**Kick-off memo: single-wafer shipper, 300 mm**

Our fab, test-lab and wafer-store customers often send one 300 mm wafer at a time. They want a flat, reusable case for it. Plan for 20,000 cases a year at a middle price.

**The wafer (fixed, SEMI M1):** 300 ±0.2 mm across, 0.775 mm thick, 128 g. The case may touch only its outer 3 mm, on either face.

**Use**
- One operator in gloves loads it on an earthed bench, with one hand busy on edge tweezers. Their lower jaw is up to 30 mm wide and 2.5 mm thick, and reaches 8 mm under the wafer.
- Opening or shutting takes no tools and at most 30 N.
- Open, everything lies steady within a 750 mm deep bench.
- Shut cases stack without sliding.

**Transport**
- The shut case is double-bagged and packed in foam, which takes the drops. In any attitude the wafer must stay down on its seat up to 3 g.
- A hand pressing 80 N on the middle of the shut case must not reach the wafer.
- It travels at -40 to +60 °C, also by air, so it must breathe but keep falling dust out. The wafer must not be pinched at either end of that range.

**Limits**
- Shut: within 370 x 370 mm and 36 mm high. Empty: 700 g at most.
- Large surfaces at 10^4 to 10^9 ohms per square, with a path from wafer to bench.
- At least 20 trips, with a wash in deionised water between them.

**Our means:** a plastics packaging firm with thermoforming, blow moulding, foam cutting, injection presses to 650 t, a toolroom, and a cleanroom for washing and packing. Compounders, spring makers, turned-part and sheet-metal shops supply us.

---

**What the wafer asks for**

Heights are those of the shut case, from the bench.

- Holding 128 g at 3 g takes 0.128 x 9.81 x 3 = 3.8 N, applied only at the edge.
- Plastic shrinks far more than silicon, so the cold end sets the pocket.
- A hand on the lid is the largest everyday load, at 80 N.

**1. Two shells, hinged behind and latched in front.** A loose lid could be latched on all four sides and would stay tighter. But the operator has one free hand and would have to put the lid down somewhere clean. I take the hinge; the left and right sides are then held only by the shells' stiffness, which is still an open point.

**2. The lid lies down on the bench.** A lid propped upright would take less room. But base and wafer weigh about 4.3 N, so a push of 4.3 x 155 / 352 = 1.9 N at its top edge would tip the case. The hinge axis therefore sits at 16 mm, half the 32 mm shut height, and both shells lie level at 180 degrees. With the axis on the 15 mm seam, the lid would have to lie 2 mm below the bench.

**3. A conical seat inside an upright ring.** A flat shelf that keeps 1 mm under a wafer slid 1.5 mm sideways must reach in to radius 147.5. On the other side it would then touch 4 mm, 1 mm too much. A cone of about 6 degrees touches only the lower edge and falls away inward.
- The pocket is 303 mm across. PP takes about 1.9 mm off that at -40 °C, which leaves 301.1 mm. A 302 mm pocket would leave 300.1 mm and touch a 300.2 mm wafer.
- The ring is near upright (3 degrees) for 2.5 mm above the seat, so the wafer cannot climb it. A lead-in above steers the wafer in.
- Four lanes, 37.5 mm wide, run in from the corners and leave 3.4 mm under the wafer's edge for tweezers whose tips are cranked to drop in behind the rim. They run out about 16 mm inside the edge, so a long vacuum paddle will not go under.

**4. Eight soft fingers press the edge.** A continuous soft lip is the simple alternative. Eight fingers 6 mm wide make 48 mm of contact; a lip is 942 mm long, so at the same section and squeeze it would press about 20 times as hard. Fingers that give about 5 N would become a lip of about 100 N, too much for a 30 N hand.
- Each finger slopes 25 degrees and is lifted 1.5 mm by the wafer. Over about 8 mm of free length its end turns 1.5 x 1.5 / 8 = 0.28 rad, or 16 degrees. Some slope remains, so it still touches only the edge.
- The fingers stand 45 degrees apart, starting at 22.5 degrees, clear of the lanes. Notches in the ring clear the free tips by 0.4 mm, so an empty case puts no set in them.
- A buffer on each finger's back stands a few tenths of a millimetre from the lid when loaded. In a hard knock it stops the wafer by its edge, about 1.8 mm short of the collar.
- The collar is stretched 0.4 mm over an oblong post, which stops it turning. There is no glue, and it pulls off for service.

**5. A hard stop sets the squeeze.** The lid's skirt lands on a ledge at 15 mm, however hard the hand presses. It surrounds a tongue 3.5 mm high with 0.7 mm of play. Dry and unsealed, that path leaks air, and turns falling dust aside.

**6. Ribs outside, smooth faces inside.** Both plates are 2.5 mm thick. The lid rises to leave 9.3 mm over the wafer's middle, and carries twelve spokes, a square frame and a ridge. The base has a 264 mm square frame and four runners. In a stack its frame drops 1.5 mm into seats in the spokes below, so a case adds 30.5 mm.

**7. Snap hinges without loose pins.** A moulded-in living hinge puts both shells in one shot. At about 0.098 m² each and 40 MPa, that needs 7.8 MN, or 800 t, above our 650 t. Carbon filler also shortens the life of a fold. Instead, 4 mm pins on the lid snap into jaws on the base.
- Each hinge has two jaws under the pin and one over it, side by side, so a straight-pull mould forms them.
- The mouths face the rear. The fingers' push lifts the pin against the solid upper jaw, not against the snap.
- The jaws spread 0.35 mm each, then leave 0.2 mm of running play on the diameter.

**8. One long hook.** The barb goes 1.2 mm under the catch. Its locking face slopes 10 degrees, which holds with friction above 0.18. The hook is 1.5 mm thick, with 9.1 mm from root to barb. Bending alone it would see 1.5 x 1.5 x 1.2 / 9.1² = 3.3% strain; half the length would give four times that. The tab and the shells' front edges share the travel. One thumb holds a base tab down while the other lifts the lid's tab. That tab stands 11 mm out, which puts its edge about 10 mm outside the barb. An 8 mm tab would have an arm of only 7 mm and take 35 N at a friction of 0.4, which is usual for PP on PP. The longer arm brings that down to 35 x 7 / 10 = 24.5 N at the very edge, but a thumb's pad presses further in, so the tab is still too short.

**9. Materials.** Both shells are carbon-filled, static-dissipative PP: it bends far enough for the snaps and stands washing. A stiffer plastic would bow less, but gives the snaps less strain to work with. The cushions are soft TPU, about 80 Shore A. They do not conduct; the wafer drains through its seat.

**Making 20,000 a year**

- **Base and lid:** injection moulding, one cavity each. One shell needs 0.098 m² x 40 MPa = 3.9 MN, about 400 t. Thermoforming has cheaper tools, but one sheet cannot form ribs on one face and ring, jaws and hook on the other. Moulding asks for even plates, thin ribs, draft (1 degree inside, 2 on the backs) and a straight pull. A window in the lid's tab lets the mould form the barb.
- **Sprues:** in the middle of each back, sunk clear of bench and stack.
- **Cushions:** 160,000 a year, injection moulded. The parting follows the seat and the finger's back, so no flash meets the wafer.
- **Bought in:** compounds, bags and foam. There are no screws, springs or seals.

**Putting it together**

1. Spot off the sprues, trim the cushion gates, let the shells finish shrinking, then wash and dry.
2. In the cleanroom, press eight cushions onto the posts, fingers outward.
3. Hold the lid upright and push its pins into the jaws from behind.
4. Shut it on a dummy wafer; check latch, rattle and release.
5. Check resistivity by batch, then double-bag.

**Against the brief**

| Target | Verdict |
|---|---|
| Contact in outer 3 mm | Met by geometry with the wafer centred; to be tested with it hard against the ring |
| Tweezers 30 x 2.5 mm, 8 mm in | Met for cranked tips that drop in behind the rim: 37.5 mm wide, 3.4 mm high; missed for a straight jaw of full thickness, which fouls the rim. Question to the buyer: are all the tips cranked? If not, one corner of the rim must open down to its lane, and the lid must close that gap against dust |
| No pinch, -40 to +60 °C | Met by the sum: at -40 °C the pocket keeps 303 - 1.9 = 301.1 mm, at the cost of 0.5 mm more side play each way than one of 302 mm. That is 0.9 mm over the largest wafer, which should cover mouldings that stray by 0.2%, or 0.6 mm; to be measured at -40 °C. At +60 °C the pocket only grows |
| On its seat to 3 g | To be tested; 4.4 to 5.3 N expected against 3.8 N with the skirt fully down, less where it lifts (see Open points) |
| 80 N on the lid | To be tested; contact expected at 95 N or more |
| 30 N to open or shut | Met by the sum for opening only with the thumb at the tab's very edge: 24.5 N at a friction of 0.4, and less if the friction is lower. At that friction the arm must be at least 35 x 7 / 30 = 8.2 mm, so a thumb that presses more than 1.8 mm in from the edge needs over 30 N. Centred 4 mm in, say, it needs 35 x 7 / 6 = 41 N: missed. For that thumb the tab must stand out at least 2.2 mm further before release. Opening and shutting are both still to be tested. The longer tab costs 2.4 mm of depth shut and 3 mm open |
| One hand free, no tools | Met for loading; opening takes both thumbs, so the tweezers must be out of hand. Question to the buyer: may they be? If not, the latch must change to one that a single hand can open |
| Steady within 750 mm | Met: 669 mm, lid flat |
| Stacks without sliding | Met: frame seated 1.5 mm deep, with about 0.6 mm of play each way |
| Breathes, keeps dust out | Both to be tested; the seam has no seal, but no vents either |
| 370 x 370 x 36 mm | Met: 318 x 339 x 32 mm over tabs and hinges |
| 700 g | Met: about 620 g |
| 10^4 to 10^9 ohms, path to bench | To be tested by batch |
| 20 trips, with washing | To be tested; hook and warping decide. Dry on edge so the rib pockets drain |
| Middle price | Not costed |

**Trade-offs I accept**

- The lid does not stay upright by itself.
- A rearward pull of some 20 to 40 N can unsnap the open lid. Shut, the skirt and hook keep the pins in.

**Open points**

- Rim: the model that follows has no open corner for straight jaws. That holds up its release only if the buyer uses them.
- Latch: the model that follows still has the 11 mm tab, which must grow by at least 2.2 mm before release. It also needs both thumbs, which holds up release only if the buyer wants it opened with one hand.
- Skirt: with one latch, a loaded case stood on edge may lift its skirt about 1.1 mm at mid-side, and more as the PP creeps. That takes most of the 1.5 mm squeeze from the fingers nearby. The hold at 3 g must be worked out with this lift, the creep and the slackening of the TPU at +60 °C; if it falls below 3.8 N, the sides need latches or the lid a stiffer ridge.

design.py (build123d, millimetres) builds the pieces and their assembly, and ends with product, the parts list, where each made piece names the folder of its shop programs. Its other words: bodies: what moves as one, the first standing still; joins: how the copies of a body hold; joints: a tree, each at 0 in the pose drawn; after: joints that move first; holds_by: the pair that keeps a setting, or hand, or load; stops: copies that meet at the end of a range; order: each copy with the way it comes from, and how far; show: about six seconds of the product at work; limbs: a latch, tab or flap that bends as part of its piece; carries: the load of its use; yearly: how many are made in a year; spec: the ratings, loads, sizes and flows of such a product.

FILE: design.py
"""Static-dissipative clamshell shipper for one 300 mm wafer: a base, a lid and eight cushions."""
from math import atan2, degrees, radians, tan

from build123d import *


# General; heights are those of the shut case
PLATE, WALL, BLEND = 2.5, 2, 1  # both shells have the same plate, so that they shrink alike
DRAFT, BACK_DRAFT = 1, 2  # more on the backs of the shells, which leave their moulds first
SIDE, CORNER = 318, 59  # over the ledge of the base
SEAM_Z = 15  # the skirt of the lid lands on the ledge here
RIB_W = 2  # at the root, inside the plate
DIMPLE_D, DIMPLE_DEPTH = 3.6, 1.1  # left on each back where the sprue is spotted off
MARK_DEPTH = 0.15  # ejector marks
SIDE_MARK_R = 135
CORNER_MARK_D, CORNER_MARK_AT = 16, (93, 140)

# Base
WAFER_R, WAFER_T = 150, 0.775  # SEMI M1
POCKET_R, SEAT_Z, SEAT_ROUND = 151.5, 13.55, 0.4  # wafer pocket 300, with the 1.9 that PP shrinks down to -40 C and some play
WELL_R, WELL_Z, WELL_FLOOR_Z, WELL_LEAN = 95.5, 7.5, 4.5, 1
DECK_R, DECK_Z = 153, 11.5
TONGUE_INSET, RIM_Z, RIM_ROUND = 3.7, 18.5, 0.6
RING_LEAD, RING_TOP, RING_W = 1.7, 1.4, 3.4
RING_LAND, LAND_DRAFT = 2.5, 3  # upright wall beside the wafer's edge
BRIDGE_L = 70  # ring and rim are one along this length of each side
CORING_R, CORING_GAP = 152.8, 30  # hollows under the bridges, against sink
NOTCH_W, NOTCH_L, NOTCH_RAMP, NOTCH_LEAN = 8, 5, 22, 3
LANE_W, LANE_Z, LANE_R = 37.5, 10, 142
LANE_RAMP, UNDER_RAMP, LANE_LEAN, LANE_ROUND = 12, 26, 10, 0.8
CONE_MARK_D, LANE_MARK_R = 18, 122.5
THUMB_ROOT, THUMB_TIP, THUMB_OUT, THUMB_ROUND = (20, 67), (25, 58), 8.5, 5
FOOT_R, FOOT_L, FOOT_FRAME = 154.5, 196, 264  # four runners and a square frame
TIE_L = 70  # four ribs that lead the load from the hinges into the dish

# Lid
SKIRT_INSET, SKIRT_PLAY, SKIRT_ROUND, SKIRT_LEAD = 1.5, 0.7, 2.3, 0.3
BORDER_Z, DOME_Z = 19, 23.5
DOME_R, DISC_R = 154, 102
SPOKES, HUB_R, LID_FRAME, RIDGE_INSET, RIB_Z = 12, 10, 274, 5.3, 32  # ribs on the outside
NEST_DEPTH, NEST_W = 1.5, 4  # seats in the spokes for the frame of the next case

# Hinges: from the middle outward a jaw under the pin, a lug, a jaw under it, a jaw over it and a cheek
HINGE_Y, HINGE_X, KNUCKLE, CHEEK_W, END_PLAY = 166, 57.5, 7.5, 3, 0.3
HINGE_Z = RIB_Z / 2  # half the shut height, so that both shells lie flat when open
PIN_D, LUG_R, LUG_PLAY = 4, 3, 0.5
LUG_ROOT_H, LUG_WEB = 8.5, 1  # the lugs run up into the ridge
JAW_WALL, JAW_LIP, JAW_REACH, JAW_FLARE = 2, 1.7, 2.7, 0.7
JAW_PLAY, JAW_BARB = 0.2, 0.35  # the pin snaps in from behind, and then turns freely
BRACE_ROOT, BRACE_TIP = 9, 5.5  # depths of the rib under each jaw
OPEN, WIDE_OPEN = 91, 180  # wide open, the lid's ribs lie on the bench

# Latch
CATCH_W, CATCH_OUT = 9.5, 1.5
TAB_W, TAB_OUT, TAB_T, TAB_ROUND, TAB_ANGLE = 29, 11, 2, 3.5, 82  # far enough out to open with less than 30 N
WINDOW_W = 13.5
GUSSET_X, GUSSET_L = 9, 9  # two gussets on the back of the tab
HOOK_W, HOOK_T, HOOK_Z, HOOK_GAP = 9, 1.5, 4, 0.4
BARB, LOCK_Z, LOCK_ANGLE, LOCK_PLAY = 1.2, 6.3, 10, 0.2  # locking faces, flatter than the friction angle
LATCH_LIFT = 10  # degrees by which the hook swings out to pass the catch

# Cushions, 80 Shore A: soft enough that all eight press, with about 5 N in all
CUSHIONS, POST_R = 8, 139
POST_L, POST_W, POST_H, POST_LEAD, PAD_Z = 7.2, 3.2, 3.3, 0.3, 19.9
COLLAR_L, COLLAR_W, COLLAR_H, COLLAR_ROUND = 11, 7, 3.5, 0.8
COLLAR_GRIP = 0.4  # the collar is stretched over its post
FINGER_W, FINGER_REACH, FINGER_SLOPE, FINGER_TIP, FINGER_ROUND = 6, 13, 25, 1.2, 0.5
FINGER_MARK_D, FINGER_MARK_AT = 3.6, 0.4
STROKE = 1.5  # by which the wafer lifts the fingers
BUFFER_L, BUFFER_W, BUFFER_GAP = 2.5, 3.5, 0.4  # on the finger's back

QUARTERS = (0, 90, 180, 270)
PITCH = 360 / CUSHIONS
ON_BOTTOM = (Align.CENTER, Align.CENTER, Align.MIN)
UNDER_Z, WELL_UNDER_Z = DECK_Z - PLATE, WELL_FLOOR_Z - PLATE
ROOT_Z = DECK_Z - 0.3  # what hangs under the base starts here, inside both deck and dish
WAFER_TOP = SEAT_Z - (POCKET_R - WAFER_R) * (SEAT_Z - WELL_Z) / (POCKET_R - WELL_R) + WAFER_T
ROOF_Z = BORDER_Z + (DOME_R - WAFER_R) * (DOME_Z - BORDER_Z) / (DOME_R - DISC_R)  # of the lid, over the wafer's edge
CATCH_Y = -SIDE / 2 - CATCH_OUT
HOOK_Y = CATCH_Y - HOOK_GAP
BARB_Z = LOCK_Z - LOCK_PLAY - BARB * tan(radians(LOCK_ANGLE))
SKIRT_Y = SIDE / 2 - SKIRT_INSET
LOWER_JAWS_X, LUGS_X, UPPER_JAWS_X, HINGES_X = [[side * (HINGE_X + k * KNUCKLE) for side in (-1, 1) for k in knuckles]
                                                for knuckles in ((0.5, 2.5), (1.5,), (3.5,), (2,))]
CHEEKS_X = [side * (HINGE_X + 4 * KNUCKLE + CHEEK_W / 2) for side in (-1, 1)]
JAW_W = KNUCKLE - 2 * END_PLAY
BORE_R = (PIN_D + JAW_PLAY) / 2
JAW_R = BORE_R + JAW_WALL
HINGE_RISE = HINGE_Z - SEAM_Z
OPENED = Pos(0, HINGE_Y, HINGE_Z) * Rot(X=-OPEN) * Pos(0, -HINGE_Y, -HINGE_Z)


def rise(run, angle):
    return run * tan(radians(angle))


def facing_down(z, y=0):
    return Plane((0, y, z), x_dir=(1, 0, 0), z_dir=(0, 0, -1))


def across_hinge(places):
    """Planes square to the hinge, with their origins on its axis."""
    return [Plane((x, HINGE_Y, HINGE_Z), x_dir=(0, 1, 0), z_dir=(1, 0, 0)) for x in places]


def outline(inset, mode=Mode.ADD):
    """The rounded square of the case, so far inside the edge of the ledge."""
    return RectangleRounded(SIDE - 2 * inset, SIDE - 2 * inset, CORNER - inset, mode=mode)


def frame(side, width):
    """A band along a square."""
    RectangleRounded(side + width, side + width, BLEND + width)
    RectangleRounded(side - width, side - width, BLEND, mode=Mode.SUBTRACT)


def crescents(length, radius, inset):
    """What lies between a circle and the outline, along the middle of each side."""
    with PolarLocations(0, 2, angular_range=180):
        Rectangle(SIDE - 2 * inset, length)
    Circle(radius, mode=Mode.SUBTRACT)


def corner_marks(z):
    a, b = CORNER_MARK_AT
    return [Rot(Z=turn) * Pos(x, b, z) for turn in QUARTERS for x in (-a, a)]


def cone_marks(r, start, inner, outer):
    """Four places at radius r that lie flat on the cone through the (r, z) points inner and outer."""
    slope = degrees(atan2(outer[1] - inner[1], outer[0] - inner[0]))
    place = Pos(r, 0, inner[1] + rise(r - inner[0], slope)) * Rot(Y=-slope)
    return [Rot(Z=start + turn) * place for turn in QUARTERS]


def post_places():
    return [Rot(Z=(k + 0.5) * PITCH) * Pos(POST_R, 0, PAD_Z) for k in range(CUSHIONS)]


def trough(r, length, width, floor_z, top_z, ramp, lean):
    """A trough from r outward along x, with leaning sides and a ramp at its inner end."""
    with BuildPart() as hollow:
        with BuildSketch(Plane.YZ.offset(r + length)):
            brim = width / 2 + rise(top_z - floor_z, lean)
            Polygon((-width / 2, floor_z), (width / 2, floor_z), (brim, top_z), (-brim, top_z), align=None)
        extrude(amount=-r - length)
        split(bisect_by=Plane(Pos(r, 0, floor_z) * Rot(Y=ramp)))
    return hollow.part


def lanes(top_z, length=SIDE / 4, grow=0, ramp=LANE_RAMP):
    """A trough into each corner; grown, they are the troughs' undersides."""
    lane = trough(LANE_R - grow, length, LANE_W + 2 * grow, LANE_Z - grow, top_z, ramp, LANE_LEAN)
    with BuildPart() as hollows:
        with PolarLocations(0, 4, 45):
            add(lane)
        fillet(hollows.edges().group_by(Axis.Z)[0], LANE_ROUND)
        with BuildSketch(facing_down(RIM_Z)):
            outline(TONGUE_INSET)
        extrude(amount=RIM_Z, taper=BACK_DRAFT, mode=Mode.INTERSECT)
    return hollows.part


def room():
    """The space between dish and rim: deck and lanes, blended into each other and into the rim."""
    sunk = lanes(SEAT_Z)
    with BuildPart() as space:
        with Locations((0, 0, DECK_Z)):
            Box(SIDE, SIDE, RIM_Z, align=ON_BOTTOM)
        add(sunk)
        with BuildSketch(facing_down(RIM_Z)):
            outline(TONGUE_INSET + WALL)
        extrude(amount=RIM_Z, taper=DRAFT, mode=Mode.INTERSECT)
        on_deck = space.edges().filter_by(GeomType.LINE).filter_by_position(Axis.Z, DECK_Z - 0.1, DECK_Z + 0.1)
        fillet([e for e in on_deck if e.center().length > SIDE / 2], LANE_ROUND)
        on_floor = space.edges().filter_by_position(Axis.Z, 0, DECK_Z + 0.1)
        fillet([e for e in on_floor if all(v.center().length > SIDE / 2 for v in e.vertices())], RIM_ROUND)
        Cylinder(DECK_R, 2 * RIM_Z, mode=Mode.SUBTRACT)
    return space.part


def make_base():
    inside, ring_gaps = room(), lanes(RIM_Z, length=SIDE / 2 - LANE_R)
    lane_undersides = lanes(ROOT_Z, grow=PLATE, ramp=UNDER_RAMP)
    notch = trough(POCKET_R, NOTCH_L, NOTCH_W, DECK_Z, RIM_Z + 1, NOTCH_RAMP, NOTCH_LEAN)
    notch_underside = trough(POCKET_R, NOTCH_L, NOTCH_W + WALL, UNDER_Z, ROOT_Z, NOTCH_RAMP, LANE_LEAN)
    with BuildPart() as base:
        # Tray: a wall up to the seam, a tongue above it, and a deck that stays in the corners
        for plane, height, draft in ((facing_down(SEAM_Z), SEAM_Z - UNDER_Z, BACK_DRAFT),
                                     (Plane.XY.offset(SEAM_Z), RIM_Z - SEAM_Z, DRAFT)):
            with BuildSketch(plane):
                outline(TONGUE_INSET)
            extrude(amount=height, taper=draft)
        Cylinder(DECK_R, 2 * RIM_Z, mode=Mode.SUBTRACT)
        add(lane_undersides)
        with BuildSketch(facing_down(ROOT_Z)):
            frame(FOOT_FRAME, RIB_W)  # it keeps the base from bowing
        extrude(amount=ROOT_Z, taper=BACK_DRAFT)
        with BuildSketch(*[Pos(x, FOOT_R) * facing_down(ROOT_Z).location for x in LOWER_JAWS_X]):
            Rectangle(RIB_W, TIE_L, align=(Align.CENTER, Align.MIN))
        extrude(amount=ROOT_Z - WELL_UNDER_Z, taper=BACK_DRAFT)
        with Locations((0, 0, WELL_Z - PLATE / 2)):
            Cone(WELL_R, POCKET_R, SEAT_Z - WELL_Z, align=ON_BOTTOM, mode=Mode.SUBTRACT)  # the ties end inside the dish
        add(inside, mode=Mode.SUBTRACT)
        fillet(base.edges().group_by(Axis.Z)[-1], RIM_ROUND)

        # Dish and locating ring: a lead-in steers the wafer between upright walls, onto a cone that falls away to the well
        crest_r, ring_r = POCKET_R + RING_LEAD, POCKET_R + RING_W
        with BuildSketch(Plane.XZ) as dish:
            Polygon((0, WELL_UNDER_Z + DIMPLE_DEPTH), (DIMPLE_D / 2, WELL_UNDER_Z),
                    (WELL_R + WALL - WELL_LEAN, WELL_UNDER_Z), (WELL_R + WALL, WELL_Z - PLATE),
                    (CORING_R, SEAT_Z - PLATE), (DECK_R, UNDER_Z), (ring_r, UNDER_Z),
                    (ring_r, DECK_Z), (crest_r + RING_TOP, RIM_Z), (crest_r, RIM_Z),
                    (POCKET_R + rise(RING_LAND, LAND_DRAFT), SEAT_Z + RING_LAND), (POCKET_R, SEAT_Z),
                    (WELL_R, WELL_Z), (WELL_R - WELL_LEAN, WELL_FLOOR_Z), (0, WELL_FLOOR_Z), align=None)
            fillet(dish.vertices().filter_by_position(Axis.X, WELL_R - PLATE, WELL_R + PLATE), BLEND)
            fillet(dish.vertices().group_by(Axis.Y)[-1], RIM_ROUND)
            fillet(dish.vertices().sort_by_distance((POCKET_R, SEAT_Z))[0], SEAT_ROUND)
        revolve(axis=Axis.Z)

        # Bridges between ring and rim, cored out from below
        with BuildSketch(Plane.XY.offset(RIM_Z)):
            crescents(BRIDGE_L, crest_r + RING_TOP / 3, TONGUE_INSET + WALL / 2)
        extrude(amount=ROOT_Z - RIM_Z)
        with BuildSketch(facing_down(SEAM_Z)):
            crescents(BRIDGE_L - 2 * WALL, CORING_R, TONGUE_INSET + WALL)
            with PolarLocations(0, 2, angular_range=180):
                Rectangle(SIDE, CORING_GAP, mode=Mode.SUBTRACT)
        extrude(amount=SEAM_Z, taper=-BACK_DRAFT, mode=Mode.SUBTRACT)

        # Runners under the side walls; they keep the well and its gate off the bench
        with BuildSketch(facing_down(SEAM_Z - WALL)):
            with PolarLocations(FOOT_R, 4):
                SlotOverall(FOOT_L, RIB_W, rotation=90)
        extrude(amount=SEAM_Z - WALL, taper=BACK_DRAFT)

        # The lanes let tweezers or a thin wand under the wafer's edge; eight notches clear the free fingers
        add(ring_gaps, mode=Mode.SUBTRACT)
        with PolarLocations(0, CUSHIONS, PITCH / 2):
            add(notch_underside)
            add(notch, mode=Mode.SUBTRACT)

        # Ledge, with two thumb tabs in front and two hinge leaves behind
        with BuildSketch(Plane.XY.offset(SEAM_Z)) as ledge:
            Polygon((THUMB_ROOT[0], -SIDE / 2), (THUMB_TIP[0], -SIDE / 2 - THUMB_OUT),
                    (THUMB_TIP[1], -SIDE / 2 - THUMB_OUT), (THUMB_ROOT[1], -SIDE / 2), align=None)
            mirror(about=Plane.YZ)
            outline(0)
            fillet([v for v in ledge.vertices() if abs(v.X) < THUMB_ROOT[1] + 1], THUMB_ROUND)
            with Locations([(x, HINGE_Y - LUG_R - LUG_PLAY) for x in HINGES_X]):
                Rectangle(4 * KNUCKLE - 2 * END_PLAY, KNUCKLE, align=(Align.CENTER, Align.MAX))
            outline(TONGUE_INSET + WALL / 2, Mode.SUBTRACT)
        extrude(amount=-WALL)

        # Catch: a lead-in above, the locking face below
        with BuildSketch(Plane.YZ):
            under_z = LOCK_Z - rise(2 * BARB, LOCK_ANGLE)
            Polygon((-FOOT_R, SEAM_Z), (CATCH_Y + BARB, SEAM_Z), (CATCH_Y, SEAM_Z - 2 * BARB), (CATCH_Y, LOCK_Z),
                    (CATCH_Y + 2 * BARB, under_z), (-FOOT_R, under_z), align=None)
        extrude(amount=CATCH_W / 2, both=True)
        with BuildSketch(facing_down(SEAM_Z - WALL, TONGUE_INSET / 2 - SIDE / 2)):
            Rectangle(CATCH_W - 2 * WALL, WALL)  # coring
        extrude(amount=SEAM_Z, taper=-BACK_DRAFT, mode=Mode.SUBTRACT)

        # Six jaws, open to the rear; lower and upper ones stand side by side, so that the mould needs no slides
        lip = PIN_D / 2 - JAW_BARB
        half = [(0, 0), (0, lip), (JAW_LIP, lip), (JAW_REACH, lip + JAW_FLARE),
                (JAW_REACH, 2 * JAW_R), (-2 * JAW_R, 2 * JAW_R), (-2 * JAW_R, 0)]
        for places, side, brace_y in ((LOWER_JAWS_X, -1, 0), (UPPER_JAWS_X, 1, -LUG_R)):
            with BuildSketch(*across_hinge(places)):
                Circle(JAW_R)
                Circle(BORE_R, mode=Mode.SUBTRACT)
                Polygon(*[(y, side * z) for y, z in half], align=None, mode=Mode.INTERSECT)
                with Locations((-BORE_R, 0)):
                    Rectangle(JAW_WALL, HINGE_RISE + WALL, align=Align.MAX)
            extrude(amount=JAW_W / 2, both=True)
            with BuildSketch(*across_hinge(places)):
                Polygon((-BORE_R, -WALL), (FOOT_R - HINGE_Y, -WALL), (FOOT_R - HINGE_Y, -BRACE_ROOT),
                        (brace_y, -BRACE_TIP), (brace_y, -LUG_R), align=None)
            extrude(amount=WALL / 2, both=True)

        # Ejector marks, clear of the seat
        cone = (WELL_R, WELL_Z - MARK_DEPTH), (POCKET_R, SEAT_Z - MARK_DEPTH)
        with BuildSketch(*cone_marks(SIDE_MARK_R, 0, *cone), *cone_marks(LANE_MARK_R, 45, *cone)):
            Circle(CONE_MARK_D / 2)
        with BuildSketch(*corner_marks(DECK_Z - MARK_DEPTH)):
            Circle(CORNER_MARK_D / 2)
        extrude(amount=1, dir=(0, 0, 1), mode=Mode.SUBTRACT)
    return base.part


def rib_section(x, root_z):
    with Locations((x, root_z)):
        Trapezoid(RIB_W, RIB_Z - root_z, 90 - BACK_DRAFT, align=(Align.CENTER, Align.MIN))


def dome_section(lift):
    with Locations((0, lift)):
        Polygon((0, BORDER_Z), (DOME_R, BORDER_Z), (DISC_R, DOME_Z), (0, DOME_Z), align=None)


def make_lid():
    with BuildPart() as lid:
        # Border and skirt
        with BuildSketch(Plane.XY.offset(SEAM_Z)):
            outline(SKIRT_INSET)
        extrude(amount=BORDER_Z + PLATE - SEAM_Z, taper=BACK_DRAFT)
        fillet(lid.edges().group_by(Axis.Z)[-1], SKIRT_ROUND)

        # Latch tab; the barb is moulded through its window
        with BuildSketch(Plane.XY.offset(SEAM_Z)) as tab:
            with Locations((0, 0.1 - SKIRT_Y)):
                Trapezoid(TAB_W, SKIRT_INSET + TAB_OUT, TAB_ANGLE, rotation=180, align=(Align.CENTER, Align.MIN))
                Rectangle(2 * TAB_W, WALL, align=(Align.CENTER, Align.MIN))
            fillet([v for v in tab.vertices() if abs(v.X) < TAB_W - 1], TAB_ROUND)
            with Locations((0, HOOK_Y)):
                RectangleRounded(WINDOW_W, 2 * TAB_OUT, BLEND, align=(Align.CENTER, Align.MIN), mode=Mode.SUBTRACT)
        extrude(amount=TAB_T)
        with BuildSketch(Plane.YZ.offset(-GUSSET_X), Plane.YZ.offset(GUSSET_X)):
            Polygon((-SKIRT_Y - GUSSET_L, SEAM_Z + TAB_T), (SKIRT_ROUND - SKIRT_Y, SEAM_Z + TAB_T),
                    (SKIRT_ROUND - SKIRT_Y, BORDER_Z + WALL), align=None)
        extrude(amount=WALL / 2, both=True)

        # Two hinge pins, each on a lug and a cheek
        arm = [(SIDE / 2 - RIDGE_INSET - RIB_W / 2 - HINGE_Y, z - HINGE_RISE) for z in (LUG_ROOT_H, 0)]
        for places, width in ((LUGS_X, KNUCKLE), (CHEEKS_X, CHEEK_W)):
            with BuildSketch(*across_hinge(places)):
                Polygon(*arm, (0, -HINGE_RISE), (0, LUG_R), align=None)
                Circle(LUG_R)
            extrude(amount=width / 2, both=True)
        with BuildPart() as pins:
            with Locations([(x, HINGE_Y, HINGE_Z) for x in HINGES_X]):
                Cylinder(PIN_D / 2, 4 * KNUCKLE, rotation=(0, 90, 0))
            fillet(pins.edges().filter_by_position(Axis.X, -HINGE_X - 1, HINGE_X + 1), RIM_ROUND)
        with Locations([(x, HINGE_Y - JAW_R - LUG_PLAY, SEAM_Z) for x in UPPER_JAWS_X]):
            Box(KNUCKLE, KNUCKLE, WALL, align=(Align.CENTER, Align.MAX, Align.MIN))  # web beside the cheek
        with BuildSketch(*[Pos(x, SKIRT_Y + 0.5, SEAM_Z + LUG_WEB) for x in LUGS_X]):
            Rectangle(KNUCKLE - 2 * WALL, 2 * KNUCKLE, align=(Align.CENTER, Align.MIN))  # coring
        extrude(amount=LUG_ROOT_H, taper=-BACK_DRAFT, mode=Mode.SUBTRACT)

        # The hollow clears the tongue all round: a dust labyrinth that lets air through
        with BuildSketch(Plane.XY.offset(SEAM_Z)):
            outline(TONGUE_INSET - SKIRT_PLAY)
        extrude(amount=BORDER_Z - SEAM_Z, taper=DRAFT, mode=Mode.SUBTRACT)
        fillet(lid.edges(Select.LAST).group_by(Axis.Z)[-1], RIM_ROUND)
        landing = lid.faces().filter_by_position(Axis.Z, SEAM_Z - 0.1, SEAM_Z + 0.1).sort_by(SortBy.AREA)[-1]
        fillet(landing.inner_wires().sort_by(SortBy.LENGTH)[-1].edges(), SKIRT_LEAD)

        # Ribs: spokes keep a pressing hand off the wafer, frame and ridge keep the sides from bowing
        root_z = BORDER_Z + WALL
        spokes = [Rot(Z=k * 360 / SPOKES) * Pos(X=HUB_R) for k in range(SPOKES)]
        ties = [Pos(x, rise(abs(x), 90 - 360 / SPOKES)) * Rot(Z=90) for x in LUGS_X]  # from a spoke to each lug
        with BuildPart():
            with BuildSketch(*[start * Plane.YZ.location for start in spokes + ties]):
                rib_section(0, root_z)
            extrude(amount=SIDE)
            with BuildSketch():
                outline(RIDGE_INSET + RIB_W / 2)
            extrude(amount=RIB_Z, mode=Mode.INTERSECT)
            # A stacked case stands in these seats, with its runners round the ridge
            with BuildSketch(facing_down(RIB_Z)):
                frame(FOOT_FRAME, NEST_W)
            extrude(amount=NEST_DEPTH, taper=BACK_DRAFT, mode=Mode.SUBTRACT)
        with BuildSketch(Plane.XY.offset(root_z)):
            outline(RIDGE_INSET)
            outline(RIDGE_INSET + RIB_W, Mode.SUBTRACT)
            frame(LID_FRAME, RIB_W)
        extrude(amount=RIB_Z - root_z, taper=BACK_DRAFT)

        # Dome over the wafer; the gate lies sunk in the hub of the spokes
        with BuildSketch(Plane.XZ):
            dome_section(PLATE)
            rib_section(HUB_R, DOME_Z + WALL)
        revolve(axis=Axis.Z)
        with BuildSketch(Plane.XZ):
            dome_section(0)
            with Locations((0, DOME_Z + PLATE)):
                Polygon((0, 0), (0, -DIMPLE_DEPTH), (DIMPLE_D / 2, 0), align=None)
        revolve(axis=Axis.Z, mode=Mode.SUBTRACT)

        # Hook, with a ramp under its barb
        with BuildSketch(Plane.YZ):
            throat = (HOOK_Y + 0.1, BARB_Z + rise(BARB + HOOK_GAP - 0.1, LOCK_ANGLE))
            Polygon((HOOK_Y, SEAM_Z), (HOOK_Y - HOOK_T, SEAM_Z), (HOOK_Y - HOOK_T + rise(SEAM_Z - HOOK_Z, DRAFT), HOOK_Z),
                    (HOOK_Y, HOOK_Z), (CATCH_Y + BARB, BARB_Z), throat, align=None)
        extrude(amount=HOOK_W / 2, both=True)

        # Eight plain oblong posts on level pads; their tips stay sunk in the collars
        with BuildSketch(*post_places()):
            SlotOverall(COLLAR_L - 1, COLLAR_W - 1, rotation=90)  # pad above the collar
        extrude(amount=WALL * 0.75)
        with BuildPart() as posts:
            with BuildSketch(*post_places()):
                SlotOverall(POST_L, POST_W, rotation=90)
            extrude(amount=-POST_H)
            chamfer(posts.edges().group_by(Axis.Z)[0], POST_LEAD)

        # Ejector marks
        cone = (DISC_R, DOME_Z + MARK_DEPTH), (DOME_R, BORDER_Z + MARK_DEPTH)
        with BuildSketch(*cone_marks(SIDE_MARK_R, 0, *cone), *corner_marks(BORDER_Z + MARK_DEPTH)):
            Circle(CORNER_MARK_D / 2)
        extrude(amount=1, dir=(0, 0, -1), mode=Mode.SUBTRACT)
    return lid.part


def finger_section():
    """Corners (x, z) of the tapered finger: root and tip below, then tip and root above."""
    touch = Vector(WAFER_R - POST_R, WAFER_TOP - STROKE - PAD_Z)
    root, tip = [Vector(x, touch.Y - rise(x - touch.X, FINGER_SLOPE)) for x in (COLLAR_W / 2 - 1, FINGER_REACH)]
    return root, tip, tip + Vector(0, FINGER_TIP).rotate(Axis.Z, -FINGER_SLOPE), Vector(COLLAR_W / 2, 0)


def make_cushion():
    """The collar's seat lies on z = 0, and the finger points along x."""
    root, tip, tip_top, root_top = finger_section()
    with BuildPart() as cushion:
        with BuildSketch():
            SlotOverall(COLLAR_L, COLLAR_W, rotation=90)
        extrude(amount=-COLLAR_H, taper=DRAFT)
        fillet(cushion.edges().group_by(Axis.Z)[0], COLLAR_ROUND)
        with BuildPart() as finger:
            with BuildSketch(Plane.XZ):
                Polygon(root, tip, tip_top, root_top, (root.X, 0), align=None)
            extrude(amount=FINGER_W / 2, both=True)
            fillet([e for e in finger.edges() if e.bounding_box().min.Z < tip.Y + 0.1], FINGER_ROUND)
        with BuildSketch():
            SlotOverall(POST_L - COLLAR_GRIP, POST_W - COLLAR_GRIP, rotation=90)
        extrude(amount=-COLLAR_H, mode=Mode.SUBTRACT)

        # Buffer: in a shock it lands on the lid and stops the wafer by its edge, clear of the collar
        with BuildPart():
            with BuildSketch(facing_down(ROOF_Z - STROKE - BUFFER_GAP - PAD_Z)):
                with Locations((WAFER_R - POST_R, 0)):
                    RectangleRounded(BUFFER_L, BUFFER_W, FINGER_ROUND)
            extrude(amount=2 * COLLAR_H, taper=-BACK_DRAFT)
            split(bisect_by=Plane(Pos(tip_top.X, 0, tip_top.Y) * Rot(Y=FINGER_SLOPE)))

        # Ejector mark, short of where the wafer touches
        mark = root + (tip - root) * FINGER_MARK_AT
        with BuildSketch(Pos(mark.X, 0, mark.Y + MARK_DEPTH) * Rot(Y=FINGER_SLOPE)):
            Circle(FINGER_MARK_D / 2)
        extrude(amount=1, dir=(0, 0, -1), mode=Mode.SUBTRACT)
    return cushion.part


if __name__ == "__main__":
    base, lid, cushion = make_base(), make_lid(), make_cushion()
    assembly = Compound(children=[
        Location() * base,  # Base-1
        OPENED * lid,  # Lid-1
        *[OPENED * place * cushion for place in post_places()],  # Cushion
    ])

cushions = [f"Cushion-{k + 1}" for k in range(CUSHIONS)]
product = {
    "name": "300 mm single wafer shipper",
    "yearly": 20000,
    "pieces": {
        "Base": {"folder": "base", "material": "PP ESD", "finish": "black plastic"},
        "Lid": {"folder": "lid", "material": "PP ESD", "finish": "black plastic"},
        "Cushion": {"folder": "cushion", "material": "TPU", "finish": "clear"},  # milky translucent
    },
    "bodies": {"base": ["Base-1"], "lid": ["Lid-1", *cushions]},
    "joins": [["Lid-1", "Base-1", "snap"],  # the hinge pins in their jaws
              *[[name, "Lid-1", "press"] for name in cushions]],  # stretched over the posts
    "joints": [{"name": "lid", "type": "hinge", "on": "base", "moves": "lid", "at": [0, HINGE_Y, HINGE_Z], "axis": [1, 0, 0],
                "range": [OPEN - WIDE_OPEN, OPEN], "holds_by": "posed",  # its weight takes it back onto the bench
                "after": {"latch": LATCH_LIFT}}],  # the ramp, or a thumb under the tab, swings the hook out
    # The hook shares its travel with the tab and the front edges of the shells
    "limbs": [{"name": "latch", "of": "Lid-1", "box": [[-HOOK_W, HOOK_Y - 2 * HOOK_T, 0], [HOOK_W, -SIDE / 2, SEAM_Z - 0.1]],
               "at": list((OPENED * Pos(0, HOOK_Y - HOOK_T / 2, SEAM_Z)).position), "axis": [-1, 0, 0], "range": [0, LATCH_LIFT]}],
    "stops": [{"joint": "lid", "at": OPEN, "between": ["Lid-1", "Base-1"]}],
    "order": [
        {"put": ["Base-1"]},
        {"group": "lid", "steps": [{"put": ["Lid-1"]},
                                   {"put": cushions, "from": list(Vector(0, 0, -1).rotate(Axis.X, -OPEN)), "travel": 20}]},
        {"put": ["@lid"], "from": [0, 1, 0], "travel": 30},
    ],
    "show": [
        {"move": {"lid": OPEN - 3}, "seconds": 1.6},
        {"move": {"latch": LATCH_LIFT}, "seconds": 0.2},
        {"move": {"lid": OPEN}, "seconds": 0.3},
        {"move": {"latch": 0}, "seconds": 0.6},
        {"move": {"latch": LATCH_LIFT}, "seconds": 0.8},
        {"move": {"lid": OPEN - 10}, "seconds": 0.5},
        {"move": {"lid": OPEN - WIDE_OPEN, "latch": 0}, "seconds": 2},
    ],
    "carries": [{"on": ["Base-1"], "newtons": 1.3}],  # one wafer of 128 g
    "spec": {"wafer": 2 * WAFER_R, "range_c": [-40, 60], "grams": 620,  # carbon-filled PP, 1.0 g/cm3
             "mates": [["Base-1", "wafer pocket 300", [0, 0, WAFER_TOP - WAFER_T], [0, 0, 1]]]},
}
